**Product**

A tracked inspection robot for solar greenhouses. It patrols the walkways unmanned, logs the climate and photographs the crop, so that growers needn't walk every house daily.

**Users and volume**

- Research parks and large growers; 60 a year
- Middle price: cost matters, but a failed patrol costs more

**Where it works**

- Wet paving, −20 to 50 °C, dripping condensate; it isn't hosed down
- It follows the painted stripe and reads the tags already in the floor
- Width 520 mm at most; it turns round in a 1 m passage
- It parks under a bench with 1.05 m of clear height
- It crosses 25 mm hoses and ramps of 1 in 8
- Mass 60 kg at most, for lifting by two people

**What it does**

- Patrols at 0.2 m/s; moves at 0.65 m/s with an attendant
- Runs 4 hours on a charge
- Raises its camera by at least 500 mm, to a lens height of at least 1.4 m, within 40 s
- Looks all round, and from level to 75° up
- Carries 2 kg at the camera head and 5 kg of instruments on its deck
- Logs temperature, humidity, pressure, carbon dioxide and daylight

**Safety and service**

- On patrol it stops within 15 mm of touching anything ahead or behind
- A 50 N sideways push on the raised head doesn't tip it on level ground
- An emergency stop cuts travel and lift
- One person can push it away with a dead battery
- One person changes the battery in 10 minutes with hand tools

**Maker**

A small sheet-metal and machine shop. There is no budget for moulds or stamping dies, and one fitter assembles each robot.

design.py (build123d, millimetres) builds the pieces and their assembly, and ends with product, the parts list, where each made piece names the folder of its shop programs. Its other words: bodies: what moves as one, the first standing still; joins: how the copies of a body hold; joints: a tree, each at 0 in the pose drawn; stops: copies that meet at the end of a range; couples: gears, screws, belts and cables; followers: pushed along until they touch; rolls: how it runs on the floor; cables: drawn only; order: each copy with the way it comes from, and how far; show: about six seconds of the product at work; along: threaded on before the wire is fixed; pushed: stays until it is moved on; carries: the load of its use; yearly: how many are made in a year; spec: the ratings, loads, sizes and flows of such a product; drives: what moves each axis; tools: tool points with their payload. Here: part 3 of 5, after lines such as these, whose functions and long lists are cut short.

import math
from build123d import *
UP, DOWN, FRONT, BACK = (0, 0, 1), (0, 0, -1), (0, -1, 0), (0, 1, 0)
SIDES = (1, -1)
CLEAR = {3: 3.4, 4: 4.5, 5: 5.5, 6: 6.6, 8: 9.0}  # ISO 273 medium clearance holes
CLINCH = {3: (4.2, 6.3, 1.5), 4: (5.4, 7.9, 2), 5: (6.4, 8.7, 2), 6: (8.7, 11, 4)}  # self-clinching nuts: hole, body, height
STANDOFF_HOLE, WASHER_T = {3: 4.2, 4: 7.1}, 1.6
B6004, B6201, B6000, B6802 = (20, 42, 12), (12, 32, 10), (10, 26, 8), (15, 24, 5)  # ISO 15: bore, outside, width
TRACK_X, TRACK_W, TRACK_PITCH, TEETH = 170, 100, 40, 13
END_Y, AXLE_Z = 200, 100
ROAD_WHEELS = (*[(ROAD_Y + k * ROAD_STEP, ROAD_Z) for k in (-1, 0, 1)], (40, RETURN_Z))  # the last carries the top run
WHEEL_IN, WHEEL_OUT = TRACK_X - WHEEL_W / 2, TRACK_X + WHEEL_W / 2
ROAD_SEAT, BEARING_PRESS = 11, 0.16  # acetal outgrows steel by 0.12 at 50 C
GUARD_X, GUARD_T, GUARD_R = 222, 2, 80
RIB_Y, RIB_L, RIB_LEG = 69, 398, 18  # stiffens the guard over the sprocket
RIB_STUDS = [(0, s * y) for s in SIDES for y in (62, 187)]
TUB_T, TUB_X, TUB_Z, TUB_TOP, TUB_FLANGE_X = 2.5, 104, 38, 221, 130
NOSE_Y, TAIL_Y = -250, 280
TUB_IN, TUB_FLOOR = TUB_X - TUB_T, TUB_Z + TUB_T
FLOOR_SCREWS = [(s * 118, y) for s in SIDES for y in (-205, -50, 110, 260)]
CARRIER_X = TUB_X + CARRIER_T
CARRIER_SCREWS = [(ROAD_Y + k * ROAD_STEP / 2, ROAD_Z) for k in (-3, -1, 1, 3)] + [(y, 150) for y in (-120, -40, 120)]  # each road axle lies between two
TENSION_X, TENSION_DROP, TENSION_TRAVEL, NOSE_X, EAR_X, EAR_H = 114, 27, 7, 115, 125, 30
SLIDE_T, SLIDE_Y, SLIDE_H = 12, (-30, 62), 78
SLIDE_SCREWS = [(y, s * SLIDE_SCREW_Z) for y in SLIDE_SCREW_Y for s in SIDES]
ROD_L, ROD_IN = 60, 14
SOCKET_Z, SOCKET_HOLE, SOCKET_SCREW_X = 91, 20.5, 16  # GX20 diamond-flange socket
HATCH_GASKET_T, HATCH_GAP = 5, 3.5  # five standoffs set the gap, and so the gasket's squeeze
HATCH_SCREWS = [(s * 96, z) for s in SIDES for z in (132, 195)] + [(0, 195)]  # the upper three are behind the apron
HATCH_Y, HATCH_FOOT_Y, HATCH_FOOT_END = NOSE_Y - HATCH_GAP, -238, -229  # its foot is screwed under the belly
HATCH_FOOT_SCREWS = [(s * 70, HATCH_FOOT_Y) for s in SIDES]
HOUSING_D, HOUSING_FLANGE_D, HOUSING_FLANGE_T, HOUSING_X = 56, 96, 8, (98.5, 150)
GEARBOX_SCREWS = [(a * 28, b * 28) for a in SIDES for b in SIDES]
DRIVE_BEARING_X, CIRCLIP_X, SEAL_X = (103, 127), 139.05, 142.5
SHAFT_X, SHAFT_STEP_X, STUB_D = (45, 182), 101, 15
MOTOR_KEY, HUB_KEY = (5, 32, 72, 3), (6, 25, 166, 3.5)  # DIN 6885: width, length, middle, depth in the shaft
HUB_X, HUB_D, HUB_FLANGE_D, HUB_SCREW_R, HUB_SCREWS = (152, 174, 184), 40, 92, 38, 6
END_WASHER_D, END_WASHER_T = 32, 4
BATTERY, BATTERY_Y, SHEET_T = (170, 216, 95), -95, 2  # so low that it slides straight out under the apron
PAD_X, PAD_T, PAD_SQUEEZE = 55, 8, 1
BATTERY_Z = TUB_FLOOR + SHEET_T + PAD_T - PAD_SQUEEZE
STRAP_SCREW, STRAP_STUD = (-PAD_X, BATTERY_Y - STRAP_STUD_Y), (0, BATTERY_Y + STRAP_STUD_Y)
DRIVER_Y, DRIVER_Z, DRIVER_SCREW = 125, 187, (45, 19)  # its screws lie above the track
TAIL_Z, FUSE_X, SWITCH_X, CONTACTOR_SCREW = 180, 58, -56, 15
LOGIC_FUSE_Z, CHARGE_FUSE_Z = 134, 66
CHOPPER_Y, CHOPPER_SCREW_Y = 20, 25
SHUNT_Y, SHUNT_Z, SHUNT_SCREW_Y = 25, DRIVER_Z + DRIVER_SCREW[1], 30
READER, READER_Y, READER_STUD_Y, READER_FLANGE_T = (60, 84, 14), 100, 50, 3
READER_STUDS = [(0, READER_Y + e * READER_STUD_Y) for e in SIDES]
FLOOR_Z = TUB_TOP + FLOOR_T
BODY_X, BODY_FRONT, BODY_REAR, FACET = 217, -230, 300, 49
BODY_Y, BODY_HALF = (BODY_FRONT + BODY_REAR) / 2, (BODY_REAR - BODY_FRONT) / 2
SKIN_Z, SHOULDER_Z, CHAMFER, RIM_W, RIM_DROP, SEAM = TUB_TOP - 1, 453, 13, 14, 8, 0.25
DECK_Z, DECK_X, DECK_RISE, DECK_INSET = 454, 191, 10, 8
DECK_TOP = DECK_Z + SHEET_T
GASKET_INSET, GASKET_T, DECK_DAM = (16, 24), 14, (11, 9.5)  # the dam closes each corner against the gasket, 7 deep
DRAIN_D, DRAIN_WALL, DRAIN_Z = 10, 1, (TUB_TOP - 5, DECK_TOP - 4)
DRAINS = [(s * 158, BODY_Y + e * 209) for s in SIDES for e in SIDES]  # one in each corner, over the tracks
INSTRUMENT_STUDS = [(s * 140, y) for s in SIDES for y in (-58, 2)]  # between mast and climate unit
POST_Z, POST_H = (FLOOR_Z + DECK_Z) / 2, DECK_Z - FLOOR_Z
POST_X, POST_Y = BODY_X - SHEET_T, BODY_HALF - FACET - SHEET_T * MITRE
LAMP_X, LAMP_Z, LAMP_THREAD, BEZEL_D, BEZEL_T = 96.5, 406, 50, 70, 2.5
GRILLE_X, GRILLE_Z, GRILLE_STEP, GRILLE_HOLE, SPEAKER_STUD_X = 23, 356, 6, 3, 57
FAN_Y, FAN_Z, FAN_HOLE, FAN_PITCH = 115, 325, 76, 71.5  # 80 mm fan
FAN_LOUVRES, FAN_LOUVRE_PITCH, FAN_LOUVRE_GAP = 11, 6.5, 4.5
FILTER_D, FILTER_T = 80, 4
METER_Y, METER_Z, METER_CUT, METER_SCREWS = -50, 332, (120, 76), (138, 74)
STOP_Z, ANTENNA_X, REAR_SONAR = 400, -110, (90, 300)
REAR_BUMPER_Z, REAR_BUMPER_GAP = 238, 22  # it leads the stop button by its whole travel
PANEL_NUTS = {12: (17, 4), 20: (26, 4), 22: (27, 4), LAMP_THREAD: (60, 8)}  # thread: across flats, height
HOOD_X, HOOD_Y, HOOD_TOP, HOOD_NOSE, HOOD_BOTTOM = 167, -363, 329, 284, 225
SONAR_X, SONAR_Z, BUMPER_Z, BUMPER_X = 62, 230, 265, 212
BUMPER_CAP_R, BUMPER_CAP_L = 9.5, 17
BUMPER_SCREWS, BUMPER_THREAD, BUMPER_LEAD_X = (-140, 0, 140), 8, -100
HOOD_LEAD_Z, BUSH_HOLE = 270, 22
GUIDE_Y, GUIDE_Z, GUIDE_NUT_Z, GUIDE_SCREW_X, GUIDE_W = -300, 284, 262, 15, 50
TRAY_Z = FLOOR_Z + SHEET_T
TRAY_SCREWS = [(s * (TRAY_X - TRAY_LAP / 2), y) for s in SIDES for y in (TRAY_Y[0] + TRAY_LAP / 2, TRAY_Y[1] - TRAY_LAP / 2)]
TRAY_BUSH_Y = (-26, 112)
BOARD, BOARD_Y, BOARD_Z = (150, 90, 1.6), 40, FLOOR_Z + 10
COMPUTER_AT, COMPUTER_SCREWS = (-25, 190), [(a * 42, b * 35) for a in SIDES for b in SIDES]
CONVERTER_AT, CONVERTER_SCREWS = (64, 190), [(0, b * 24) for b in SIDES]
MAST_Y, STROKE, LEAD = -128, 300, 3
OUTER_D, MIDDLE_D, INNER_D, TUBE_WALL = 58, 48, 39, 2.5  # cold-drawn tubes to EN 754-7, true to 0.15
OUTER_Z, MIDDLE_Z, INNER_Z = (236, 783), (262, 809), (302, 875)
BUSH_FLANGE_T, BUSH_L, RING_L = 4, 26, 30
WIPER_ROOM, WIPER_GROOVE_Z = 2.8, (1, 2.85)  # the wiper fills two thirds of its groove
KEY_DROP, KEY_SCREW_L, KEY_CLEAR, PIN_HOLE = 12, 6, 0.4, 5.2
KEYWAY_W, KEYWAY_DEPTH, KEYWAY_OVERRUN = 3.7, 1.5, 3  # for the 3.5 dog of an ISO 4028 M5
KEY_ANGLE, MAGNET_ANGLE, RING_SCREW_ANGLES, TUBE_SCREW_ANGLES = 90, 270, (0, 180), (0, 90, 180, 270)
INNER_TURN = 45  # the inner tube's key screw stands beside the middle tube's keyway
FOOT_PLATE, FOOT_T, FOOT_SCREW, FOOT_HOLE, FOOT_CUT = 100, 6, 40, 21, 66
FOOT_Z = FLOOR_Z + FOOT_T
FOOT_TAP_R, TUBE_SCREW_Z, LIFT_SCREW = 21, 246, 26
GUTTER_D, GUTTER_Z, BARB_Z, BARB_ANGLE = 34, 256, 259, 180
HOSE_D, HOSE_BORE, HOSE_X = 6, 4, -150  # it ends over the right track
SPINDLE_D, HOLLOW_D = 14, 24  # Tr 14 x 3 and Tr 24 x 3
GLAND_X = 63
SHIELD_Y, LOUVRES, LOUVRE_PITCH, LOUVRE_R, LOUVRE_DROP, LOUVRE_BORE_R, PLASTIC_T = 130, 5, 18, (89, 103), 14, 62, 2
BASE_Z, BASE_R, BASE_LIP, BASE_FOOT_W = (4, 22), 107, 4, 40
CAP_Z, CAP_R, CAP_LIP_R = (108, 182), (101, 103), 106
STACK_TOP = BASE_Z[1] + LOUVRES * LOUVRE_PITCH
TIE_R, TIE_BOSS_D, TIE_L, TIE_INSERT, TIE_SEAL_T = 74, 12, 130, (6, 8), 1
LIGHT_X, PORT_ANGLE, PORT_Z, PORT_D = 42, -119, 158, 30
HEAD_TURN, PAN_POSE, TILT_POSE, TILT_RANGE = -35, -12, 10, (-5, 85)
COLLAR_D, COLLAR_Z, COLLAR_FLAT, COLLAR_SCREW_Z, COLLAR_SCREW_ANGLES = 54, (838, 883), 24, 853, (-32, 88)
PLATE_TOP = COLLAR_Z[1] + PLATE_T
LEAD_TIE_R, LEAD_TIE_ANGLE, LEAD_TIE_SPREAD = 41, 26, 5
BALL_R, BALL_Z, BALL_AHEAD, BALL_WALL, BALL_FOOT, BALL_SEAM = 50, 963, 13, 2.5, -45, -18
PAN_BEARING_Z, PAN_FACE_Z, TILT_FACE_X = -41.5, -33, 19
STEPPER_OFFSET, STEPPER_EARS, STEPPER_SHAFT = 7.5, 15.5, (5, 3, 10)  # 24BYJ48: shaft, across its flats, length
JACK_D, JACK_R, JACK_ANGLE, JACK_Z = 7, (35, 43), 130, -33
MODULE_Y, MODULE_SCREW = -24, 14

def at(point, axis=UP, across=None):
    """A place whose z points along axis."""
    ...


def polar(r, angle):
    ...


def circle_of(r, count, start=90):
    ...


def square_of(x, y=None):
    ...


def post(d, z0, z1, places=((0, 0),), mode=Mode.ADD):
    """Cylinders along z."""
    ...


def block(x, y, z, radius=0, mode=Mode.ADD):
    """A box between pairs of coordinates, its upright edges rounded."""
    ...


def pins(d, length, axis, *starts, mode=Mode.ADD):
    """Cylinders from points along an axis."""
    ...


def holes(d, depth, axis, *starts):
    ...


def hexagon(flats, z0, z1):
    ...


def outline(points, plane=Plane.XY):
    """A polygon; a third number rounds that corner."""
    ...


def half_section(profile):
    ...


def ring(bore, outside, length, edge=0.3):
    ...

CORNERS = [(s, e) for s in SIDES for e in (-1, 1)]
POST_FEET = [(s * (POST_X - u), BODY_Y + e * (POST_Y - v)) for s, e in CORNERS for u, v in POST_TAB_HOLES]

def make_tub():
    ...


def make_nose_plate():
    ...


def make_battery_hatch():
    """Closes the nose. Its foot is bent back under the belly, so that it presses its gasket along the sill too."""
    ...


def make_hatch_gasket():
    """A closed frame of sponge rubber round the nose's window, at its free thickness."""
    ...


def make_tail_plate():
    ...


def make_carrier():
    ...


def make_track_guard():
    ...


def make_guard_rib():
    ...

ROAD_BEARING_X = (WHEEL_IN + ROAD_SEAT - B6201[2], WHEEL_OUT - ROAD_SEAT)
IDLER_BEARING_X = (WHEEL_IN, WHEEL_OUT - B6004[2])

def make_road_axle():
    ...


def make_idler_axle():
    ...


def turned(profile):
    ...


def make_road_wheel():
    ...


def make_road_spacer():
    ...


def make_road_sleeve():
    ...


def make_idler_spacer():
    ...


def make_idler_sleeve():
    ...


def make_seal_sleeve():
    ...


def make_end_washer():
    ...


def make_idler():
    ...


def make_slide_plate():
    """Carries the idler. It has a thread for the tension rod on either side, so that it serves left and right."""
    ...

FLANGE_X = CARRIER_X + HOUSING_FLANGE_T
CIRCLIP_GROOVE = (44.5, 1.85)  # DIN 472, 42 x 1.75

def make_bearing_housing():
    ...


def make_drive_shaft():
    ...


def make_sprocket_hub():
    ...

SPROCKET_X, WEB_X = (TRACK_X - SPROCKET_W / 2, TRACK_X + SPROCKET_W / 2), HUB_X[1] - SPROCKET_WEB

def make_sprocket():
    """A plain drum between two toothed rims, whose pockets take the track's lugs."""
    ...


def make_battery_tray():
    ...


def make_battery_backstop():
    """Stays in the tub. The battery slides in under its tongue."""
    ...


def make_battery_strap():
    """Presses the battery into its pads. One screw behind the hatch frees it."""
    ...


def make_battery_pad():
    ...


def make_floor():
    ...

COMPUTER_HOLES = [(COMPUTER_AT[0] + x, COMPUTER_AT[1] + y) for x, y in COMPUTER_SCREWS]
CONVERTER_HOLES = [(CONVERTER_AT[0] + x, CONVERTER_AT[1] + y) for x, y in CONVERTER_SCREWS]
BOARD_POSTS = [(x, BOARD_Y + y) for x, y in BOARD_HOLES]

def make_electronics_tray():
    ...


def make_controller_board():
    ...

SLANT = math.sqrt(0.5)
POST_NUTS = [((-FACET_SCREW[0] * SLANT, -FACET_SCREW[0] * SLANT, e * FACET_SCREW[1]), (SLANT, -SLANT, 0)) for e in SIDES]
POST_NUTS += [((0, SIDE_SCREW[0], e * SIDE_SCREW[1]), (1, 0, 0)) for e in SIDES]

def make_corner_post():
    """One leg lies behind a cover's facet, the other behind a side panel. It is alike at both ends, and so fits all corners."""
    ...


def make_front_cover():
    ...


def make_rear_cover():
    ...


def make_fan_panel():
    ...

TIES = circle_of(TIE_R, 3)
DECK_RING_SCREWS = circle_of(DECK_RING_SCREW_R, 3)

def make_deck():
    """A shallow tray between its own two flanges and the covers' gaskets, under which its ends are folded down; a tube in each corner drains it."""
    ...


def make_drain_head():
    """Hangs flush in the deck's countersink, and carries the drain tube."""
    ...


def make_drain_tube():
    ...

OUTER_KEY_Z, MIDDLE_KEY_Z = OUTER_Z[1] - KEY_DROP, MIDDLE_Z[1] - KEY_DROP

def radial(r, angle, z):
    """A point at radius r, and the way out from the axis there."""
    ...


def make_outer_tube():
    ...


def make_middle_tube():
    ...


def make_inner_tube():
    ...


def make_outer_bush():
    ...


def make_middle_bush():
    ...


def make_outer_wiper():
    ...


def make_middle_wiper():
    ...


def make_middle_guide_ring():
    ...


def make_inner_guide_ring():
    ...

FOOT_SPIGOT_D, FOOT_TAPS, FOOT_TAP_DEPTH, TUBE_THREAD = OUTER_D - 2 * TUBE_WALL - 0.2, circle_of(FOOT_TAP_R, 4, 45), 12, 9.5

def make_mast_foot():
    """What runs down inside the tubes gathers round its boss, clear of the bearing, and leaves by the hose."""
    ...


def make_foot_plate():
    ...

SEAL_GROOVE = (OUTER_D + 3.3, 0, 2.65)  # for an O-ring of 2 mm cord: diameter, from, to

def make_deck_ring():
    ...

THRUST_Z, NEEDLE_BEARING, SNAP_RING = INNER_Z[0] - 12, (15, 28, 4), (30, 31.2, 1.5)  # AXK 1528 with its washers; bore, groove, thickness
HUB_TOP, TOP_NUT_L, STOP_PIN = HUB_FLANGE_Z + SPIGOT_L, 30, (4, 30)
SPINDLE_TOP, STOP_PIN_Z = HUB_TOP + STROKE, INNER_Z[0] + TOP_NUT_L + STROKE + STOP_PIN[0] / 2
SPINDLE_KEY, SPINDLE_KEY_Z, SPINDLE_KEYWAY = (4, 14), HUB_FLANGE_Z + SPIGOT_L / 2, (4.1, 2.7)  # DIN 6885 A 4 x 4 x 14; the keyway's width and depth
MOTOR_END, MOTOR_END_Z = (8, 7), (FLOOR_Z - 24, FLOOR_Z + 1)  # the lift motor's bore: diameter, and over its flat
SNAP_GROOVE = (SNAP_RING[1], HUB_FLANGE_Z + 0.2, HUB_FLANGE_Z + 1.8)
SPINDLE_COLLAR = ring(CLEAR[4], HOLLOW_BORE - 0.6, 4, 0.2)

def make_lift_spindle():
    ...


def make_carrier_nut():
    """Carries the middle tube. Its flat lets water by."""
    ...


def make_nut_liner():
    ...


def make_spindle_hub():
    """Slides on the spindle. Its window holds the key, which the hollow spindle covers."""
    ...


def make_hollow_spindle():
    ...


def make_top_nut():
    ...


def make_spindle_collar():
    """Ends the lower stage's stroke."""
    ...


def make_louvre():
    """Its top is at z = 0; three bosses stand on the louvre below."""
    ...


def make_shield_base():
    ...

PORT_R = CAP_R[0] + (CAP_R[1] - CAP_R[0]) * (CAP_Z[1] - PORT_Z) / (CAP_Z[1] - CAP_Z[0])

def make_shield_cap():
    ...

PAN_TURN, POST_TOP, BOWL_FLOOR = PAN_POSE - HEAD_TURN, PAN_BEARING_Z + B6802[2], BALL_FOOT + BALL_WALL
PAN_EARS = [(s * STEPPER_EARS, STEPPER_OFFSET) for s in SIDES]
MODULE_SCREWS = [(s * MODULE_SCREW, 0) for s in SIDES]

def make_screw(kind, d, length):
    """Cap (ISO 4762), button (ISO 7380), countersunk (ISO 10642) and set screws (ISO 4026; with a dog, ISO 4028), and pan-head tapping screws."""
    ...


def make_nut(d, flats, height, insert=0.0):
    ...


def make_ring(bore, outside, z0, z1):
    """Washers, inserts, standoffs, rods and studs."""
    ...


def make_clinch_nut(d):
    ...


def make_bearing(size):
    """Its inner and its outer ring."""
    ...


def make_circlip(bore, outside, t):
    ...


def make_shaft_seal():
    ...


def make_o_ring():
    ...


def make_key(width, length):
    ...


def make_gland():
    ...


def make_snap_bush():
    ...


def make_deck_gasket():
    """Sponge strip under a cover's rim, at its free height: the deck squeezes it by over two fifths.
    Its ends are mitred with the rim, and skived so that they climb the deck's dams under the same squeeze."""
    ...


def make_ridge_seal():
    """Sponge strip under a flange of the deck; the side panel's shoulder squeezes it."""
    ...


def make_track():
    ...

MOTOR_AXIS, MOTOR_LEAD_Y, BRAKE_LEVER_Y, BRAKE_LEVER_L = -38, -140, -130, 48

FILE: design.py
def make_gearmotor():
    """Gearbox, motor, brake with its release lever, and encoder. The flange's face is at z = 0; the motor lies along -y."""
    with BuildPart() as unit:
        block((-40, 40), (-40, 40), (-70, 0), 8)
        for d, y0, y1 in ((52, 40, 52), (60, 52, 58), (57, 58, 118), (60, 118, 124), (56, 124, 156), (44, 156, 174)):
            pins(d, y1 - y0, FRONT, (0, -y0, MOTOR_AXIS))
        for s in SIDES:
            pins(12, 32, (s, 0, 0), (0, MOTOR_LEAD_Y, MOTOR_AXIS))
        block((-4, 4), (BRAKE_LEVER_Y - 3, BRAKE_LEVER_Y), (MOTOR_AXIS - BRAKE_LEVER_L, MOTOR_AXIS))
        post(HOUSING_D + 0.05, -3.5, 0, mode=Mode.SUBTRACT)
        post(30.1, -66, 0, mode=Mode.SUBTRACT)
        post(56.2, -46.1, -29.9, mode=Mode.SUBTRACT)
        post(6, -14, 0, GEARBOX_SCREWS, Mode.SUBTRACT)
    return unit.part


RELEASE_SWITCH_Y, RELEASE_SWITCH_Z = (-124, -104), (-78, -68)


def make_release_switch():
    """On the motor's housing. The release lever presses its plunger, and so forces its contact open."""
    with BuildPart() as switch:
        block((-5, 5), RELEASE_SWITCH_Y, RELEASE_SWITCH_Z)
        pins(3, RELEASE_SWITCH_Y[0] - BRAKE_LEVER_Y - 0.3, FRONT, (0, RELEASE_SWITCH_Y[0], sum(RELEASE_SWITCH_Z) / 2))
    return switch.part


def make_gearmotor_output():
    with BuildPart() as hollow:
        post(30, -65.9, -4.5)
        post(56, -46, -30)
        post(STUB_D, -66, 0, mode=Mode.SUBTRACT)
        block((-MOTOR_KEY[0] / 2, MOTOR_KEY[0] / 2), (0, 9.8), (-66, 0), mode=Mode.SUBTRACT)
    return hollow.part


BATTERY_SOCKET, BATTERY_PLUG, HANDLE_X, HANDLE_Z = (55, 22), (21, 16, 10), (-25, 75), 74  # on its front, behind the hatch


def make_battery():
    """No bare posts: its fuse lies inside, behind a shrouded and keyed socket."""
    front, (x, z), (w, _, h) = -BATTERY[1] / 2, BATTERY_SOCKET, BATTERY_PLUG
    with BuildPart() as battery:
        block((-BATTERY[0] / 2, BATTERY[0] / 2), (front, -front), (0, BATTERY[2]), 6)
        fillet(battery.edges().group_by(Axis.Z)[-1], 3)
        block((x - w / 2 - 3, x + w / 2 + 3), (front - 3, front), (z - h / 2 - 3, z + h / 2 + 3))
        block((x - w / 2, x + w / 2), (front - 3, front + 7), (z - h / 2, z + h / 2), mode=Mode.SUBTRACT)
        block(HANDLE_X, (front - 24, front + 6), (HANDLE_Z - 6, HANDLE_Z + 6), 6)
        block((HANDLE_X[0] + 6, HANDLE_X[1] - 6), (front - 19, front), (HANDLE_Z - 6, HANDLE_Z + 6), mode=Mode.SUBTRACT)
    return battery.part


def make_battery_plug():
    """Its origin lies in the battery's front."""
    w, length, h = BATTERY_PLUG
    with BuildPart() as plug_body:
        block((-w / 2, w / 2), (-length, 7), (-h / 2, h / 2))
    return plug_body.part


def make_cased_unit(size, screws, d, fins=0, sockets=()):
    """A driver, computer or converter: a case with threads in its base, fins along y, and keyed sockets."""
    w, length, h = size
    with BuildPart() as unit:
        block((-w / 2, w / 2), (-length / 2, length / 2), (0, h), 3)
        for k in range(fins):
            x = (k - (fins - 1) / 2) * (w - 12) / fins
            block((x - 2, x + 2), (-length / 2, length / 2), (h - 6, h), mode=Mode.SUBTRACT)
        for point, out in sockets:
            with Locations(at(point, out, (1, 0, 0))):
                Box(14, 11, 12)
        post(d, 0, 9, screws, Mode.SUBTRACT)
    return unit.part


DRIVER, CONTACTOR, COMPUTER, CONVERTER, SHUNT, GUIDE_CAMERA = (54, 110, 28), (44, 50, 40), (110, 90, 42), (40, 64, 24), (20, 76, 14), (40, 40, 26)
DRIVER_HOLES, SHUNT_HOLES = square_of(*DRIVER_SCREW[::-1]), [(0, e * SHUNT_SCREW_Y) for e in SIDES]
CHOPPER, CHOPPER_HOLES = (54, 70, 24), square_of(DRIVER_SCREW[1], CHOPPER_SCREW_Y)
CHOPPER_SOCKETS = {"rail": ((0, 22, CHOPPER[2]), UP)}
CONTACTOR_HOLES, GUIDE_HOLES = [(s * CONTACTOR_SCREW, 0) for s in SIDES], [(s * GUIDE_SCREW_X, 0) for s in SIDES]
DRIVER_SOCKETS = {name: ((0, y, DRIVER[2]), UP) for name, y in (("motor", -40), ("bus", -13), ("minus", 25), ("plus", 40))}
CONTACTOR_SOCKETS = {name: ((x, y, CONTACTOR[2]), UP) for name, x, y in (("in", -12, 0), ("out", 12, 0), ("coil", 0, 17))}
SHUNT_SOCKETS = {name: ((0, y, SHUNT[2]), UP) for name, y in (("battery", -22), ("sense", 0), ("load", 22))}
COMPUTER_SOCKETS = {
    name: ((x, e * COMPUTER[1] / 2, z), (0, e, 0))
    for name, x, e, z in (("speaker", -44, -1, 29), ("bus", -17, -1, 29), ("camera", 44, -1, 29), ("antenna", -35, 1, 29), ("supply", 40, 1, 12))
}
CONVERTER_SOCKETS = {name: ((x, e * CONVERTER[1] / 2, 12), (0, e, 0)) for name, x, e in (("in", 0, -1), ("computer", -9, 1), ("camera", 9, 1))}


def make_tag_reader():
    """Its flange lies inside on the tub's floor, and its face stays 0.5 within the belly."""
    (w, length, h), face = READER, 0.5 - TUB_T
    with BuildPart() as reader:
        block((-w / 2, w / 2), (-length / 2, length / 2), (face, face + h), 3)
        block((-w / 2 - 6, w / 2 + 6), (-READER_STUD_Y - 7, READER_STUD_Y + 7), (0, READER_FLANGE_T), 6)
        post(12, 0, face + h + 6)
        post(CLEAR[4], 0, READER_FLANGE_T, [(0, e * READER_STUD_Y) for e in SIDES], Mode.SUBTRACT)
    return reader.part


def make_guide_camera():
    with BuildPart() as camera:
        add(make_cased_unit(GUIDE_CAMERA, GUIDE_HOLES, 3))
        revolve(half_section([(0, 26), (34, 26), (34, 30), (16, 30), (16, 38), (12, 38), (12, 36), (0, 37)]), Axis.Z)
    return camera.part


SOCKET_L = 20  # with the boot over its terminals


def make_charging_socket():
    with BuildPart() as socket:
        extrude(outline([(-24, 0, 4), (0, -19, 11), (24, 0, 4), (0, 19, 11)]), 2)
        revolve(half_section([(0, -SOCKET_L), (14, -SOCKET_L), (20, -14), (20, 0), (0, 0)]), Axis.Z)
        revolve(half_section([(0, 2), (22, 2), (22, 4), (24, 4), (24, 13, 1.5), (0, 13)]), Axis.Z)
        post(3, 2, 4, [(s * 4, -14.5) for s in SIDES])  # the cap's hinge
        post(CLEAR[3], 0, 2, [(s * SOCKET_SCREW_X, 0) for s in SIDES], Mode.SUBTRACT)
    return socket.part


def make_main_switch():
    with BuildPart() as switch:
        revolve(half_section([(0, -40), (21, -40), (21, -16), (22, -16), (22, 0), (34, 0), (34, 5, 1), (0, 5)]), Axis.Z)
        block((-4, 4), (-16, 16), (5, 18), 3)
    return switch.part


RELEASE_L = 30


def make_brake_release():
    """Pulled and twisted, it holds both brakes open, so that the robot can be pushed with no power."""
    with BuildPart() as handle:
        revolve(half_section([(0, -RELEASE_L), (10, -RELEASE_L), (10, -14), (12, -14), (12, 0), (18, 0), (18, 3), (8, 3), (8, 20), (0, 20)]), Axis.Z)
        block((-28, 28), (-6, 6), (20, 30), 5)
    return handle.part


def make_fuse_holder():
    return turned([(0, -40), (18, -40), (18, -14), (20, -14), (20, 0), (25, 0), (25, 3), (20, 3), (20, 15, 1.5), (0, 15)])


def make_stop_button():
    return turned([(0, -42), (21, -42), (21, -14), (22, -14), (22, 0), (30, 0), (30, 8), (20, 8), (20, 16), (40, 16), (40, 24, 3), (0, 27)])


def make_key_switch():
    with BuildPart() as switch:
        revolve(half_section([(0, -42), (21, -42), (21, -14), (22, -14), (22, 0), (30, 0), (30, 8, 1), (20, 8), (20, 12, 1), (0, 12)]), Axis.Z)
        block((-0.8, 0.8), (-4, 4), (6, 12), mode=Mode.SUBTRACT)
    return switch.part


def make_antenna():
    return turned([(0, -14), (12, -14), (12, 0), (46, 0), (44, 14, 4), (0, 15)])


def make_sonar():
    return turned([(0, -24), (20, -24), (20, 0), (24, 0), (24, 1), (21, 3), (16, 3), (15, 2), (0, 2)])


def make_bumper():
    """A rubber switching edge on its rail, between two soft end caps that stand back from it."""
    with BuildPart() as edge:
        with BuildSketch(Plane.YZ):
            with Locations((0, 7)):
                Rectangle(16, 14)
            with Locations((0, 14)):
                Circle(8)
        extrude(amount=BUMPER_X - BUMPER_CAP_L, both=True)
        for s in SIDES:
            with BuildSketch(Plane.YZ.offset(s * BUMPER_X)):
                Rectangle(2 * BUMPER_CAP_R, BUMPER_CAP_R, align=(Align.CENTER, Align.MIN))
                with Locations((0, BUMPER_CAP_R)):
                    Circle(BUMPER_CAP_R)
            extrude(amount=-s * BUMPER_CAP_L)
        fillet([e for e in edge.edges() if abs(e.center().X) > BUMPER_X - 0.1 and e.center().Z > 1], 3)
        post(4, 0, BUMPER_THREAD, [(x, 0) for x in BUMPER_SCREWS], Mode.SUBTRACT)
    return edge.part


def make_lamp():
    """Body, halo ring, emitter and lens."""
    body = turned([(0, -44), (44, -44, 2), (46, -14), (LAMP_THREAD, -14), (LAMP_THREAD, 0), (63, 0), (63, 4.5), (58, 4.5), (58, 2), (47, 2), (47, 6), (41, 6), (41, -3), (0, -3)])
    with BuildPart() as lens:
        with BuildSketch(Plane.XZ):
            with BuildLine():
                Polyline((0, 11), (0, 2), (20.5, 2), (20.5, 5))
                RadiusArc((0, 11), (20.5, 5), 38)
            make_face()
        revolve(axis=Axis.Z)
    return body, turned([(47, 2), (58, 2), (58, 5, 0.8), (47, 5)]), make_ring(0, 32, -3, 2), lens.part


def make_loudspeaker():
    with BuildPart() as box:
        block((-50, 50), (-23, 23), (0, 21), 5)
        block((-SPEAKER_STUD_X - 5, SPEAKER_STUD_X + 5), (-6, 6), (0, 2), 4)
        post(40, 0, 3, [(s * GRILLE_X, 0) for s in SIDES], Mode.SUBTRACT)
        post(CLEAR[3], 0, 2, [(s * SPEAKER_STUD_X, 0) for s in SIDES], Mode.SUBTRACT)
    return box.part


FAN_SCREWS, METER_HOLES, FAN_GUARD_T = square_of(FAN_PITCH / 2), square_of(METER_SCREWS[0] / 2, METER_SCREWS[1] / 2), 10

def make_fan():
    with BuildPart() as fan:
        block((-40, 40), (-40, 40), (0, 25), 4)
        post(FAN_HOLE, 0, 25, mode=Mode.SUBTRACT)
        post(32, 2, 25)
        with BuildSketch(Plane.XY.offset(22)):
            with PolarLocations(0, 2, 45, 180):
                Rectangle(80, 4)
        extrude(amount=3)
        with Locations(*[Rot(0, 0, k * 360 / 7) * Pos(25, 0, 11) * Rot(40, 0, 0) for k in range(7)]):
            Box(22, 18, 1.2)
        post(4.3, 0, 25, FAN_SCREWS, Mode.SUBTRACT)
    return fan.part


def make_fan_guard():
    """Its louvres slope down and out, and lap each other; the filter mat lies behind them."""
    drop, gap = (FAN_GUARD_T - FILTER_T) / 2, FAN_LOUVRE_GAP / 2
    with BuildPart() as guard:
        block((-42, 42), (-42, 42), (0, FAN_GUARD_T), 4)
        post(FILTER_D, 0, FILTER_T, mode=Mode.SUBTRACT)
        for k in range(FAN_LOUVRES):
            y = (k - (FAN_LOUVRES - 1) / 2) * FAN_LOUVRE_PITCH
            slot = outline([(y + drop - gap, FILTER_T), (y + drop + gap, FILTER_T), (y - drop + gap, FAN_GUARD_T), (y - drop - gap, FAN_GUARD_T)], Plane.YZ)
            extrude(slot, 38 if abs(y) < 28 else 28, both=True, mode=Mode.SUBTRACT)
        post(CLEAR[4], 0, FAN_GUARD_T, FAN_SCREWS, Mode.SUBTRACT)
        post(8.4, FAN_GUARD_T - 3, FAN_GUARD_T, FAN_SCREWS, Mode.SUBTRACT)
    return guard.part


def make_power_meter():
    with BuildPart() as meter:
        block((-75, 75), (-45, 45), (0, 3), 4)
        block((0.5 - METER_CUT[0] / 2, METER_CUT[0] / 2 - 0.5), (0.5 - METER_CUT[1] / 2, METER_CUT[1] / 2 - 0.5), (-20, 0), 2)
        block((-55, 55), (-33, 33), (2.4, 3), mode=Mode.SUBTRACT)
        post(CLEAR[3], 0, 3, METER_HOLES, Mode.SUBTRACT)
    return meter.part


LIFT_CAN = (14, -21, 92)  # the motor's axis beside and under the output, and its far end


def make_lift_motor():
    with BuildPart() as unit:
        block((-32, 32), (-32, 32), (-36, 0), 6)
        pins(31, LIFT_CAN[2] - 32, (1, 0, 0), (32, *LIFT_CAN[:2]))
        post(18.1, -30, 0, mode=Mode.SUBTRACT)
        post(4, -9, 0, square_of(LIFT_SCREW), Mode.SUBTRACT)
    return unit.part


def make_lift_motor_output():
    with BuildPart() as hollow:
        post(18, -29.9, 0)
        post(MOTOR_END[0], -30, 0, mode=Mode.SUBTRACT)
        block((-MOTOR_END[0] / 2, MOTOR_END[0] / 2), (MOTOR_END[1] - MOTOR_END[0] / 2, MOTOR_END[0] / 2), (-29.9, 0))
    return hollow.part


BARB_THREAD, BARB_HEX = 3, 4


def make_drain_barb():
    with BuildPart() as barb:
        post(5, -BARB_THREAD, 0)
        hexagon(8, 0, BARB_HEX)
        post(HOSE_BORE + 0.4, BARB_HEX, BARB_HEX + 9)
        post(3, -BARB_THREAD, BARB_HEX + 9, mode=Mode.SUBTRACT)
    return barb.part


def make_drain_hose():
    start = -OUTER_D / 2 - BARB_HEX
    with BuildPart() as hose:
        with BuildLine(Plane.XZ) as way:
            FilletPolyline((start, BARB_Z), (HOSE_X, BARB_Z), (HOSE_X, DRAIN_Z[0]), radius=25)
        with BuildSketch(Plane((start, 0, BARB_Z), z_dir=(-1, 0, 0))):
            Circle(HOSE_D / 2)
            Circle(HOSE_BORE / 2, mode=Mode.SUBTRACT)
        sweep(path=way.line)
    return hose.part


def make_home_switch():
    """A reed switch in its band clip."""
    with BuildPart() as switch:
        post(OUTER_D + 1.6, -5, 5)
        block((-6, 6), (-OUTER_D / 2 - 9, -OUTER_D / 2 + 1), (-12, 12), 1)
        post(OUTER_D, -12, 12, mode=Mode.SUBTRACT)
    return switch.part


PROBE_H = 84


def make_climate_probe():
    with BuildPart() as probe:
        revolve(half_section([(0, -12), (20, -12), (20, 0), (48, 0), (48, 34, 2), (36, 34), (36, PROBE_H, 3), (0, PROBE_H)]), Axis.Z)
        for k in range(5):
            revolve(half_section(ring(30, 40, 3, 0.2)).moved(Pos(0, 0, 42 + 7 * k)), Axis.Z, mode=Mode.SUBTRACT)
    return probe.part


def make_light_sensor():
    with BuildPart() as sensor:
        with Locations((0, 0, 8)):
            Sphere(13)
        post(40, -10, 8, mode=Mode.SUBTRACT)
        revolve(half_section([(0, -16), (20, -16), (20, 0), (34, 0), (34, 3, 1), (26, 3), (26, 8), (0, 8)]), Axis.Z)
    return sensor.part


def make_vent_plug():
    return turned([(0, -7), (PORT_D - 5.8, -7, 0.6), (PORT_D - 5.8, 0), (PORT_D, 0), (PORT_D, 1.5, 0.7), (PORT_D - 5, 1.5), (PORT_D - 5, 0.8), (0, 0.8)])


def make_stepper():
    """The mounting face is at z = 0, the output at the origin."""
    with BuildPart() as case:
        post(24, -19, 0, [(0, STEPPER_OFFSET)])
        block((-STEPPER_EARS - 3.5, STEPPER_EARS + 3.5), (STEPPER_OFFSET - 3.5, STEPPER_OFFSET + 3.5), (-0.8, 0), 3.4)
        block((-6, 6), (17, 22), (-16, 0))
        post(9, 0, 1.5)
        post(STEPPER_SHAFT[0] + 0.1, -6, 1.5, mode=Mode.SUBTRACT)
        post(2.8, -0.8, 0, PAN_EARS, Mode.SUBTRACT)
    return case.part


def make_stepper_shaft():
    d, flats, length = STEPPER_SHAFT
    with BuildPart() as shaft:
        post(d, -5.9, length)
        for s in SIDES:
            block((s * flats / 2, s * d), (-d, d), (3, length), mode=Mode.SUBTRACT)
    return shaft.part


def make_camera_jack():
    """A socket with the coiled lead's angled plug in it."""
    with BuildPart() as jack:
        post(JACK_D, 0, JACK_R[1] - JACK_R[0])
        block((-4, 8), (-4, 4), (JACK_R[1] - JACK_R[0], JACK_R[1] - JACK_R[0] + 8), 2)
    return jack.part


def make_camera_module():
    """Sensor and radio board, and lens."""
    with BuildPart() as module:
        block((-17, 17), (MODULE_Y, MODULE_Y + 1.6), (-17, 17))
        block((-7, 7), (MODULE_Y + 1.6, MODULE_Y + 4), (-7, 7))
        pins(14, 18.5, FRONT, (0, MODULE_Y, 0))
        holes(9, 0.8, BACK, (0, MODULE_Y - 18.5, 0))
        holes(2.6, 1.6, BACK, *[(x, MODULE_Y, z) for x, z in MODULE_SCREWS])
    return module.part


# Places of the copies. Lists run side by side: first the robot's left (+x), then its right.


def side(s, x, y=0, z=0):
    """A place on side s whose z points outward; its y stays the robot's."""
    return Location((s * x, y, z), (0, s * 90, 0))


def on(place, points, z=0, axis=UP):
    """Places at points of another place's plane."""
    return [place * at((x, y, z), axis) for x, y in points]


def round_mast(r, angles, z, turn=0):
    return [MAST * at(*radial(r, turn + a, z)) for a in angles]


def across(places, offsets):
    return [p * Pos(0, 0, z) for p in places for z in offsets]


HOME = Location((0, 0, 0))
DRIVES = [side(s, 0, END_Y, AXLE_Z) for s in SIDES]
IDLERS = [side(s, 0, -END_Y, AXLE_Z) for s in SIDES]
ROADS = [side(s, 0, y, z) for s in SIDES for y, z in ROAD_WHEELS]
CARRIER_BOLTS = [side(s, 0, y, z) for s in SIDES for y, z in CARRIER_SCREWS]
SLIDE_BOLTS = [side(s, 0, y - END_Y, AXLE_Z + z) for s in SIDES for y, z in SLIDE_SCREWS]
GUARD_BOLTS = ROADS[:4] + IDLERS[:1] + ROADS[4:] + IDLERS[1:]
TENSIONERS = [at((s * TENSION_X, NOSE_Y, AXLE_Z - TENSION_DROP), FRONT) for s in SIDES]
HUB_BOLTS = [p for drive in DRIVES for p in on(drive, circle_of(HUB_SCREW_R, HUB_SCREWS), WEB_X, DOWN)]
DRIVERS = [side(-s, -TUB_IN, DRIVER_Y, DRIVER_Z) for s in SIDES]
HATCH, SHUNT_PLACE, CHOPPER_PLACE = at((0, HATCH_Y, 0), FRONT, (1, 0, 0)), side(1, -TUB_IN, SHUNT_Y, SHUNT_Z), side(-1, -TUB_IN, CHOPPER_Y, DRIVER_Z)
PLUG_PLACE = Pos(BATTERY_SOCKET[0], BATTERY_Y - BATTERY[1] / 2, BATTERY_Z + BATTERY_SOCKET[1])
RIBS = [at((s * GUARD_X, RIB_Y, AXLE_Z), (-s, 0, 0), UP) for s in SIDES]
NOSE, TAIL = HATCH * Pos(0, SOCKET_Z, SHEET_T), at((0, TAIL_Y, TAIL_Z), BACK, (1, 0, 0))
CONTACTOR_PLACE, COMPUTER_PLACE, CONVERTER_PLACE = TAIL * at((0, 0, -TUB_T), DOWN, (1, 0, 0)), Pos(*COMPUTER_AT, TRAY_Z), Pos(*CONVERTER_AT, TRAY_Z)
BRANCH_FUSES = [(0, TAIL_Z - z) for z in (LOGIC_FUSE_Z, CHARGE_FUSE_Z)]
RIDGES = [Pos(0, BODY_Y, 0) * Rot(0, 0, turn) * Pos(DECK_X + DECK_RISE + SHEET_T * SLANT, 0, DECK_TOP + DECK_RISE - SHEET_T * SLANT) * Rot(0, 45, 0) for turn in (0, 180)]
SOCKET_SCREWS = [(s * SOCKET_SCREW_X, 0) for s in SIDES]
RELEASE = TAIL * Pos(0, TAIL_Z - AXLE_Z, 0)
MAST, SHIELD = Pos(0, MAST_Y, 0), Pos(0, SHIELD_Y, DECK_TOP)
INNER = MAST * Rot(0, 0, INNER_TURN)
POSTS = [Pos(s * POST_X, BODY_Y + e * POST_Y, POST_Z) * Rot(0, 0, 0 if s > 0 else 180) * Rot(0 if s * e < 0 else 180, 0, 0) for s, e in CORNERS]
COVERS = Pos(0, BODY_FRONT, 0), Pos(0, BODY_REAR, 0) * Rot(0, 0, 180)
FRONT_FACE, REAR_FACE = (cover * at((0, 0, 0), FRONT, (1, 0, 0)) for cover in COVERS)
APRON = at((0, HOOD_Y, 0), FRONT, (1, 0, 0))
FANS = [at((s * BODY_X, FAN_Y, FAN_Z), (s, 0, 0), (0, s, 0)) for s in SIDES]
METER = at((BODY_X, METER_Y, METER_Z), (1, 0, 0), BACK)
LAMPS = on(FRONT_FACE, [(s * LAMP_X, LAMP_Z) for s in SIDES])
FRONT_STOP = FRONT_FACE * Pos(0, LAMP_Z, 0)
SONARS = on(APRON, [(s * SONAR_X, SONAR_Z) for s in SIDES]) + on(REAR_FACE, [(-s * REAR_SONAR[0], REAR_SONAR[1]) for s in SIDES])
STOP, ANTENNA, KEY_SWITCH, REAR_GLAND = on(REAR_FACE, [(0, STOP_Z), (-ANTENNA_X, STOP_Z), (ANTENNA_X, STOP_Z), (BUMPER_LEAD_X, REAR_BUMPER_Z)])
REAR_BUMPER_SCREWS = [(x, REAR_BUMPER_Z) for x in BUMPER_SCREWS]
SPEAKER_STUDS = [(s * SPEAKER_STUD_X, GRILLE_Z) for s in SIDES]
HEAD = MAST * Rot(0, 0, HEAD_TURN)
SHELF = HEAD * Pos(0, -BALL_AHEAD, PLATE_TOP)
BALL = HEAD * Pos(0, -BALL_AHEAD, BALL_Z)
DOME = BALL * Rot(0, 0, PAN_TURN)
EYE = DOME * Rot(-TILT_POSE, 0, 0)
PAN_MOTOR, TILT_MOTOR = at((0, 0, PAN_FACE_Z), DOWN, (-1, 0, 0)), at((TILT_FACE_X, 0, 0), (1, 0, 0), BACK)
JACK = BALL * at(*radial(JACK_R[0], JACK_ANGLE, JACK_Z), (*polar(1, JACK_ANGLE - 90), 0))
LEAD_TIE = HEAD * Rot(0, 0, LEAD_TIE_ANGLE) * Pos(LEAD_TIE_R, 0, COLLAR_Z[1])
PORT = SHIELD * at(*radial(PORT_R + 0.9, PORT_ANGLE, PORT_Z))

if __name__ == "__main__":
    kinds = [("cap", 4, 12), ("cap", 4, 16), ("cap", 6, 12), ("cap", 6, 25), ("cap", 8, 16), ("button", 3, 8), ("button", 3, 10), ("button", 4, 8), ("button", 4, 12), ("button", 4, 30), ("button", 4, 40), ("button", 5, 10), ("button", 6, 14), ("button", 6, 20), ("countersunk", 4, 16), ("countersunk", 8, 25), ("dog", 5, KEY_SCREW_L), ("set", 5, 6), ("set", 5, 8), ("set", 5, 10), ("tapping", 2.2, 6.5), ("tapping", 2.9, 9.5)]
    screw = {kind: make_screw(*kind) for kind in kinds}
    clinch = {d: make_clinch_nut(d) for d in CLINCH}
    nut = {3: make_nut(3, 5.5, 2.4, 1.6), 4: make_nut(4, 7, 3.2, 1.8), 5: make_nut(5, 8, 4.7, 1.5), 6: make_nut(6, 10, 5.2, 1.8)}
    panel_nut = {d: make_nut(d, flats, height) for d, (flats, height) in PANEL_NUTS.items()}
    washer, wide_washer, stud = make_ring(6.4, 12, 0, WASHER_T), make_ring(6.4, 18, 0, WASHER_T), make_ring(0, 4, 0, 12)
    big_inner, big_outer = make_bearing(B6004)
    road_inner, road_outer = make_bearing(B6201)
    lift_inner, lift_outer = make_bearing(B6000)
    pan_inner, pan_outer = make_bearing(B6802)
    lamp, halo, emitter, lens = make_lamp()
    bush, stepper, stepper_shaft = make_snap_bush(), make_stepper(), make_stepper_shaft()

    def copies(piece, places):
        return [place * piece for place in places]

    assembly = Compound(children=[
        HOME * make_tub(),  # Tub-1
        Pos(0, NOSE_Y + TUB_T, 0) * make_nose_plate(),  # Nose plate-1
        Pos(0, TAIL_Y, 0) * make_tail_plate(),  # Tail plate-1
        *copies(clinch[6], [p * at((0, 0, TUB_IN), DOWN) for p in CARRIER_BOLTS + SLIDE_BOLTS]),  # Wall nut
        *copies(clinch[5], on(HOME, FLOOR_SCREWS, TUB_TOP - TUB_T, DOWN)),  # Flange nut
        at((*STRAP_SCREW, TUB_Z), DOWN) * clinch[5],  # Belly nut-1
        Pos(*STRAP_STUD, TUB_Z) * make_ring(0, 5, 0, 15),  # Strap stud-1
        *copies(clinch[4], on(HOME, HATCH_FOOT_SCREWS, TUB_FLOOR)),  # Hatch nut
        *copies(make_ring(4, STANDOFF_HOLE[4], 0, TUB_T + HATCH_GAP), on(HATCH, HATCH_SCREWS, -TUB_T - HATCH_GAP)),  # Hatch standoff
        Pos(0, NOSE_Y, 0) * make_hatch_gasket(),  # Hatch gasket-1
        HOME * make_battery_hatch(),  # Battery hatch-1
        *copies(screw["button", 4, 8], on(HATCH, HATCH_SCREWS, SHEET_T) + on(HOME, HATCH_FOOT_SCREWS, TUB_Z - SHEET_T, DOWN)),  # Hatch screw, nylon patch
        *copies(make_carrier(), [Pos(TUB_X, 0, 0), Pos(-CARRIER_X, 0, 0)]),  # Carrier
        *copies(screw["cap", 6, 12], across(CARRIER_BOLTS, [CARRIER_X])),  # Carrier screw, thread lock
        *copies(make_road_axle(), ROADS),  # Road axle
        *copies(make_ring(8.4, 16, 0, WASHER_T), [p * at((0, 0, TUB_X), DOWN) for p in ROADS]),  # Road axle washer
        *copies(screw["cap", 8, 16], [p * at((0, 0, TUB_X - WASHER_T), DOWN) for p in ROADS]),  # Road axle screw, thread lock
        *copies(make_road_wheel(), ROADS),  # Road wheel
        *copies(road_inner, across(ROADS, ROAD_BEARING_X)),  # Road bearing inner ring
        *copies(road_outer, across(ROADS, ROAD_BEARING_X)),  # Road bearing outer ring
        *copies(make_road_spacer(), across(ROADS, [WHEEL_IN + ROAD_SEAT])),  # Road spacer
        *copies(make_road_sleeve(), across(ROADS, [ROAD_BEARING_X[1] + B6201[2]])),  # Road sleeve
        *copies(make_slide_plate(), across(IDLERS, [CARRIER_X])),  # Slide plate
        *copies(washer, across(SLIDE_BOLTS, [CARRIER_X + SLIDE_T])),  # Slide washer
        *copies(screw["cap", 6, 25], across(SLIDE_BOLTS, [CARRIER_X + SLIDE_T + WASHER_T])),  # Slide screw, thread lock
        *copies(make_idler_axle(), IDLERS),  # Idler axle
        *copies(screw["countersunk", 8, 25], [p * at((0, 0, CARRIER_X + 0.1), DOWN) for p in IDLERS]),  # Idler axle screw, thread lock
        *copies(make_ring(0, 6, -ROD_L, 0), across(TENSIONERS, [ROD_L - ROD_IN + NOSE_Y + END_Y - SLIDE_Y[0]])),  # Tension rod, thread lock
        *copies(wide_washer, TENSIONERS),  # Tension washer
        *copies(nut[6], across(TENSIONERS, [WASHER_T])),  # Tension nut
        *copies(make_idler(), IDLERS),  # Idler
        *copies(big_inner, across(IDLERS, IDLER_BEARING_X)),  # Idler bearing inner ring
        *copies(big_outer, across(IDLERS, IDLER_BEARING_X)),  # Idler bearing outer ring
        *copies(make_idler_spacer(), across(IDLERS, [WHEEL_IN + B6004[2]])),  # Idler spacer
        *copies(make_idler_sleeve(), across(IDLERS, [WHEEL_OUT])),  # Idler sleeve
        *copies(make_gearmotor(), across(DRIVES, [TUB_IN])),  # Track gearmotor
        *copies(make_gearmotor_output(), across(DRIVES, [TUB_IN])),  # Track gearmotor output
        *copies(make_release_switch(), across(DRIVES, [TUB_IN])),  # Release switch
        *copies(make_bearing_housing(), DRIVES),  # Bearing housing
        *copies(screw["cap", 6, 25], [p for drive in DRIVES for p in on(drive, GEARBOX_SCREWS, FLANGE_X)]),  # Gearbox screw, thread lock
        *copies(make_drive_shaft(), DRIVES),  # Drive shaft
        *copies(big_inner, across(DRIVES, DRIVE_BEARING_X)),  # Drive bearing inner ring
        *copies(big_outer, across(DRIVES, DRIVE_BEARING_X)),  # Drive bearing outer ring
        *copies(make_circlip(37, CIRCLIP_GROOVE[0], 1.75), across(DRIVES, [CIRCLIP_X])),  # Housing circlip
        *copies(make_shaft_seal(), across(DRIVES, [SEAL_X])),  # Shaft seal
        *copies(make_seal_sleeve(), across(DRIVES, [DRIVE_BEARING_X[1] + B6004[2]])),  # Seal sleeve
        *copies(make_key(*MOTOR_KEY[:2]), [p * Pos(0, STUB_D / 2 - MOTOR_KEY[3], MOTOR_KEY[2]) for p in DRIVES]),  # Motor key
        *copies(make_key(*HUB_KEY[:2]), [p * Pos(0, B6004[0] / 2 - HUB_KEY[3], HUB_KEY[2]) for p in DRIVES]),  # Hub key
        *copies(make_sprocket_hub(), DRIVES),  # Sprocket hub
        *copies(make_sprocket(), DRIVES),  # Sprocket
        *copies(washer, HUB_BOLTS),  # Sprocket washer
        *copies(screw["cap", 6, 25], across(HUB_BOLTS, [WASHER_T])),  # Sprocket screw, thread lock
        *copies(make_end_washer(), across(DRIVES, [HUB_X[2]])),  # End washer
        *copies(screw["cap", 8, 16], across(DRIVES, [HUB_X[2] + END_WASHER_T])),  # End screw, thread lock
        *copies(make_track(), [Pos(s * TRACK_X, 0, AXLE_Z) for s in SIDES]),  # Track
        *copies(make_track_guard(), [Pos(GUARD_X, 0, 0), Pos(-GUARD_X - GUARD_T, 0, 0)]),  # Track guard
        *copies(stud, [p for rib in RIBS for p in on(rib, RIB_STUDS, -GUARD_T)]),  # Rib stud
        *copies(make_guard_rib(), RIBS),  # Guard rib
        *copies(nut[4], [p for rib in RIBS for p in on(rib, RIB_STUDS, SHEET_T)]),  # Rib nut
        *copies(wide_washer, across(GUARD_BOLTS, [GUARD_X + GUARD_T])),  # Guard washer
        *copies(screw["button", 6, 20], across(GUARD_BOLTS, [GUARD_X + GUARD_T + WASHER_T])),  # Guard screw, thread lock

        Pos(0, BATTERY_Y, TUB_FLOOR) * make_battery_tray(),  # Battery tray-1
        *copies(make_battery_pad(), [Pos(s * PAD_X, BATTERY_Y, TUB_FLOOR + SHEET_T) for s in SIDES]),  # Battery pad
        Pos(0, BATTERY_Y, BATTERY_Z) * make_battery(),  # Battery-1
        PLUG_PLACE * make_battery_plug(),  # Battery plug-1
        Pos(STRAP_SCREW[0], BATTERY_Y, TUB_FLOOR + SHEET_T) * Rot(0, 0, 180) * make_battery_strap(),  # Battery strap-1
        Pos(*STRAP_SCREW, TUB_FLOOR + 2 * SHEET_T) * make_ring(5.3, 10, 0, 1),  # Strap washer-1
        Pos(*STRAP_SCREW, TUB_FLOOR + 2 * SHEET_T + 1) * screw["button", 5, 10],  # Strap screw, nylon patch-1
        Pos(0, BATTERY_Y, TUB_FLOOR + SHEET_T) * make_battery_backstop(),  # Battery backstop-1
        Pos(*STRAP_STUD, TUB_FLOOR + 2 * SHEET_T) * nut[5],  # Strap nut-1
        SHUNT_PLACE * make_cased_unit(SHUNT, SHUNT_HOLES, 4, 0, SHUNT_SOCKETS.values()),  # Shunt-1
        *copies(screw["button", 4, 8], on(SHUNT_PLACE, SHUNT_HOLES, -TUB_T, DOWN)),  # Shunt screw, thread lock
        CHOPPER_PLACE * make_cased_unit(CHOPPER, CHOPPER_HOLES, 4, 5, CHOPPER_SOCKETS.values()),  # Brake chopper-1
        *copies(screw["button", 4, 8], [side(1, TUB_X, CHOPPER_Y + e * CHOPPER_SCREW_Y, SHUNT_Z) for e in SIDES]),  # Chopper screw, thread lock
        RELEASE * make_brake_release(),  # Brake release-1
        *copies(make_cased_unit(DRIVER, DRIVER_HOLES, 4, 5, DRIVER_SOCKETS.values()), DRIVERS),  # Motor driver
        *copies(screw["button", 4, 8], [side(s, TUB_X, DRIVER_Y + e * DRIVER_SCREW[0], DRIVER_Z + DRIVER_SCREW[1]) for s in SIDES for e in SIDES]),  # Driver screw, thread lock
        CONTACTOR_PLACE * make_cased_unit(CONTACTOR, CONTACTOR_HOLES, 4, 0, CONTACTOR_SOCKETS.values()),  # Contactor-1
        *copies(screw["button", 4, 8], on(TAIL, CONTACTOR_HOLES)),  # Contactor screw, thread lock
        TAIL * Pos(SWITCH_X, 0, 0) * make_main_switch(),  # Main switch-1
        TAIL * Pos(FUSE_X, 0, 0) * make_fuse_holder(),  # Fuse holder-1
        *copies(make_fuse_holder(), on(TAIL, BRANCH_FUSES)),  # Branch fuse holder
        NOSE * make_charging_socket(),  # Charging socket-1
        *copies(screw["button", 3, 10], on(NOSE, SOCKET_SCREWS, 2)),  # Socket screw
        *copies(nut[3], on(NOSE, SOCKET_SCREWS, -SHEET_T, DOWN)),  # Socket nut
        Pos(0, READER_Y, TUB_FLOOR) * make_tag_reader(),  # Tag reader-1
        *copies(stud, on(HOME, READER_STUDS, TUB_Z)),  # Reader stud
        *copies(nut[4], on(HOME, READER_STUDS, TUB_FLOOR + READER_FLANGE_T)),  # Reader nut

        Pos(0, 0, TUB_TOP) * make_floor(),  # Floor-1
        *copies(clinch[4], on(HOME, POST_FEET + TRAY_SCREWS, TUB_TOP, DOWN)),  # Floor nut
        *copies(clinch[6], on(MAST, square_of(FOOT_SCREW), TUB_TOP, DOWN)),  # Mast nut
        *copies(screw["button", 5, 10], on(HOME, FLOOR_SCREWS, FLOOR_Z)),  # Floor screw, thread lock
        *copies(make_corner_post(), POSTS),  # Corner post
        *copies(clinch[4], [p * at(Vector(point) - Vector(out) * SHEET_T, -Vector(out)) for p in POSTS for point, out in POST_NUTS]),  # Post nut
        *copies(screw["button", 4, 8], on(HOME, POST_FEET, FLOOR_Z + SHEET_T)),  # Post screw, thread lock
        Pos(0, 0, FLOOR_Z) * make_electronics_tray(),  # Electronics tray-1
        *copies(screw["button", 4, 8], on(HOME, TRAY_SCREWS, TRAY_Z)),  # Tray screw, thread lock
        *copies(make_ring(3, STANDOFF_HOLE[3], 0, BOARD_Z - FLOOR_Z), on(HOME, BOARD_POSTS, FLOOR_Z)),  # Board standoff
        Pos(0, BOARD_Y, BOARD_Z) * make_controller_board(),  # Controller board-1
        *copies(screw["button", 3, 8], on(HOME, BOARD_POSTS, BOARD_Z + BOARD[2])),  # Board screw, thread lock
        COMPUTER_PLACE * make_cased_unit(COMPUTER, COMPUTER_SCREWS, 4, 12, COMPUTER_SOCKETS.values()),  # Computer-1
        CONVERTER_PLACE * make_cased_unit(CONVERTER, CONVERTER_SCREWS, 4, 4, CONVERTER_SOCKETS.values()),  # Converter-1
        *copies(screw["button", 4, 8], on(HOME, COMPUTER_HOLES + CONVERTER_HOLES, FLOOR_Z, DOWN)),  # Case screw, thread lock
        *copies(bush, on(HOME, [(0, y) for y in TRAY_BUSH_Y], TRAY_Z) + on(FRONT_FACE, [(s * SONAR_X, HOOD_LEAD_Z) for s in SIDES], -SHEET_T, DOWN)),  # Cable bush

        MAST * Pos(0, 0, FLOOR_Z) * make_foot_plate(),  # Foot plate-1
        *copies(screw["button", 6, 14], on(MAST, square_of(FOOT_SCREW), FOOT_Z)),  # Mast screw, thread lock
        MAST * make_mast_foot(),  # Mast foot-1
        *copies(screw["countersunk", 4, 16], on(MAST, FOOT_TAPS, FLOOR_Z + 0.1, DOWN)),  # Foot screw, thread lock
        MAST * Pos(0, 0, FOOT_Z) * lift_inner,  # Lift bearing inner ring-1
        MAST * Pos(0, 0, FOOT_Z) * lift_outer,  # Lift bearing outer ring-1
        MAST * Pos(0, 0, FOOT_Z - 1.05) * make_circlip(9.6, 13.2, 1),  # Spindle circlip-1
        MAST * Pos(0, 0, FLOOR_Z) * make_lift_motor(),  # Lift motor-1
        MAST * Pos(0, 0, FLOOR_Z) * make_lift_motor_output(),  # Lift motor output-1
        *copies(screw["cap", 4, 12], on(MAST, square_of(LIFT_SCREW), FOOT_Z)),  # Lift motor screw, thread lock
        MAST * make_lift_spindle(),  # Lift spindle-1
        MAST * make_carrier_nut(),  # Carrier nut-1
        MAST * make_nut_liner(),  # Nut liner-1
        MAST * Pos(0, 0, THRUST_Z) * make_ring(*NEEDLE_BEARING[:2], -NEEDLE_BEARING[2], 0),  # Thrust bearing-1
        MAST * make_spindle_hub(),  # Spindle hub-1

        MAST * Pos(0, SPINDLE_D / 2 - SPINDLE_KEYWAY[1] + 0.2, SPINDLE_KEY_Z) * make_key(*SPINDLE_KEY),  # Spindle key-1
        MAST * make_hollow_spindle(),  # Hollow spindle-1
        MAST * Pos(0, 0, SNAP_GROOVE[1]) * make_circlip(SNAP_RING[1] - 4, *SNAP_RING[1:]),  # Carrier snap ring-1
        MAST * Pos(0, 0, SPINDLE_TOP) * make_spindle_collar(),  # Spindle collar-1
        MAST * Pos(0, 0, SPINDLE_TOP + SPINDLE_COLLAR[2][1]) * screw["cap", 4, 12],  # Spindle screw, thread lock-1
        INNER * make_top_nut(),  # Top nut-1
        MAST * at((-STOP_PIN[1] / 2, 0, STOP_PIN_Z), (1, 0, 0)) * make_ring(0, STOP_PIN[0], 0, STOP_PIN[1]),  # Stop pin-1
        MAST * make_outer_tube(),  # Outer tube-1
        MAST * make_middle_tube(),  # Middle tube-1
        INNER * make_inner_tube(),  # Inner tube-1
        *copies(screw["button", 5, 10], round_mast(OUTER_D / 2, TUBE_SCREW_ANGLES, TUBE_SCREW_Z)),  # Tube screw, thread lock
        MAST * Pos(0, 0, OUTER_Z[1]) * make_outer_bush(),  # Outer bush-1
        INNER * Pos(0, 0, MIDDLE_Z[1]) * make_middle_bush(),  # Middle bush-1
        MAST * Pos(0, 0, OUTER_Z[1] + WIPER_GROOVE_Z[0]) * make_outer_wiper(),  # Outer wiper-1
        INNER * Pos(0, 0, MIDDLE_Z[1] + WIPER_GROOVE_Z[0]) * make_middle_wiper(),  # Middle wiper-1
        round_mast(OUTER_D / 2, [BARB_ANGLE], BARB_Z)[0] * make_drain_barb(),  # Drain barb-1
        MAST * make_drain_hose(),  # Drain hose-1
        MAST * Pos(0, 0, MIDDLE_Z[0]) * make_middle_guide_ring(),  # Middle guide ring-1
        INNER * Pos(0, 0, INNER_Z[0]) * make_inner_guide_ring(),  # Inner guide ring-1
        *copies(screw["set", 5, 10], round_mast(MIDDLE_D / 2 + 1.8, RING_SCREW_ANGLES, MIDDLE_Z[0] + RING_L / 2)),  # Middle ring screw
        *copies(screw["set", 5, 8], round_mast(INNER_D / 2 + 1.4, RING_SCREW_ANGLES, INNER_Z[0] + RING_L / 2, INNER_TURN)),  # Inner ring screw
        *copies(screw["dog", 5, KEY_SCREW_L], [round_mast(d / 2 - KEYWAY_DEPTH + KEY_CLEAR + KEY_SCREW_L, [KEY_ANGLE], z, turn)[0] for d, z, turn in ((MIDDLE_D, OUTER_KEY_Z, 0), (INNER_D, MIDDLE_KEY_Z, INNER_TURN))]),  # Key screw, thread lock
        round_mast(MIDDLE_D / 2, [MAGNET_ANGLE], MIDDLE_Z[0] + RING_L / 2)[0] * make_ring(0, 6, 0, 2),  # Home magnet-1
        MAST * Pos(0, 0, MIDDLE_Z[0] + RING_L / 2) * make_home_switch(),  # Home switch-1

        Pos(0, 0, DECK_Z) * make_deck(),  # Deck-1
        *copies(stud, on(HOME, POST_FEET, DECK_TOP, DOWN)),  # Deck stud
        *copies(stud, on(HOME, INSTRUMENT_STUDS, DECK_Z)),  # Instrument stud
        *copies(nut[4], on(HOME, POST_FEET, DECK_Z - SHEET_T, DOWN)),  # Deck nut
        MAST * Pos(0, 0, DECK_TOP) * make_deck_ring(),  # Deck ring-1
        MAST * Pos(0, 0, DECK_TOP + SEAL_GROOVE[2] / 2) * make_o_ring(),  # Mast seal-1
        *copies(screw["button", 4, 8], on(MAST, DECK_RING_SCREWS, DECK_Z, DOWN)),  # Deck ring screw, thread lock
        *copies(make_gland(), [Pos(GLAND_X, MAST_Y, DECK_TOP), at((0, SHIELD_Y, DECK_Z), DOWN)]),  # Deck gland
        *copies(make_drain_head(), on(HOME, DRAINS, DECK_TOP)),  # Drain head
        *copies(make_drain_tube(), on(HOME, DRAINS)),  # Drain tube
        *copies(make_ridge_seal(), RIDGES),  # Ridge seal
        SHIELD * make_shield_base(),  # Shield base-1
        *copies(make_louvre(), across([SHIELD], [BASE_Z[1] + (k + 1) * LOUVRE_PITCH for k in range(LOUVRES)])),  # Louvre
        SHIELD * make_shield_cap(),  # Shield cap-1
        *copies(make_ring(5, TIE_INSERT[0], -TIE_INSERT[1], 0), on(SHIELD, TIES, STACK_TOP, DOWN)),  # Cap insert
        *copies(make_ring(0, 5, -TIE_L, 0), on(SHIELD, TIES, STACK_TOP + TIE_INSERT[1])),  # Tie rod
        *copies(make_ring(5.1, 10, 0, TIE_SEAL_T), on(SHIELD, TIES, -SHEET_T, DOWN)),  # Tie washer
        *copies(nut[5], on(SHIELD, TIES, -SHEET_T - TIE_SEAL_T, DOWN)),  # Tie nut
        SHIELD * Pos(0, 0, BASE_Z[1]) * make_climate_probe(),  # Climate probe-1
        SHIELD * Pos(LIGHT_X, 0, CAP_Z[1]) * make_light_sensor(),  # Light sensor-1
        PORT * make_vent_plug(),  # Vent plug-1

        COVERS[0] * make_front_cover(),  # Front cover-1
        COVERS[1] * make_rear_cover(),  # Rear cover-1
        *copies(make_deck_gasket(), across(COVERS, [SHOULDER_Z + CHAMFER - SHEET_T - GASKET_T])),  # Deck gasket
        Pos(BODY_X, BODY_Y, 0) * Rot(0, 0, 90) * make_fan_panel(),  # Fan panel-1
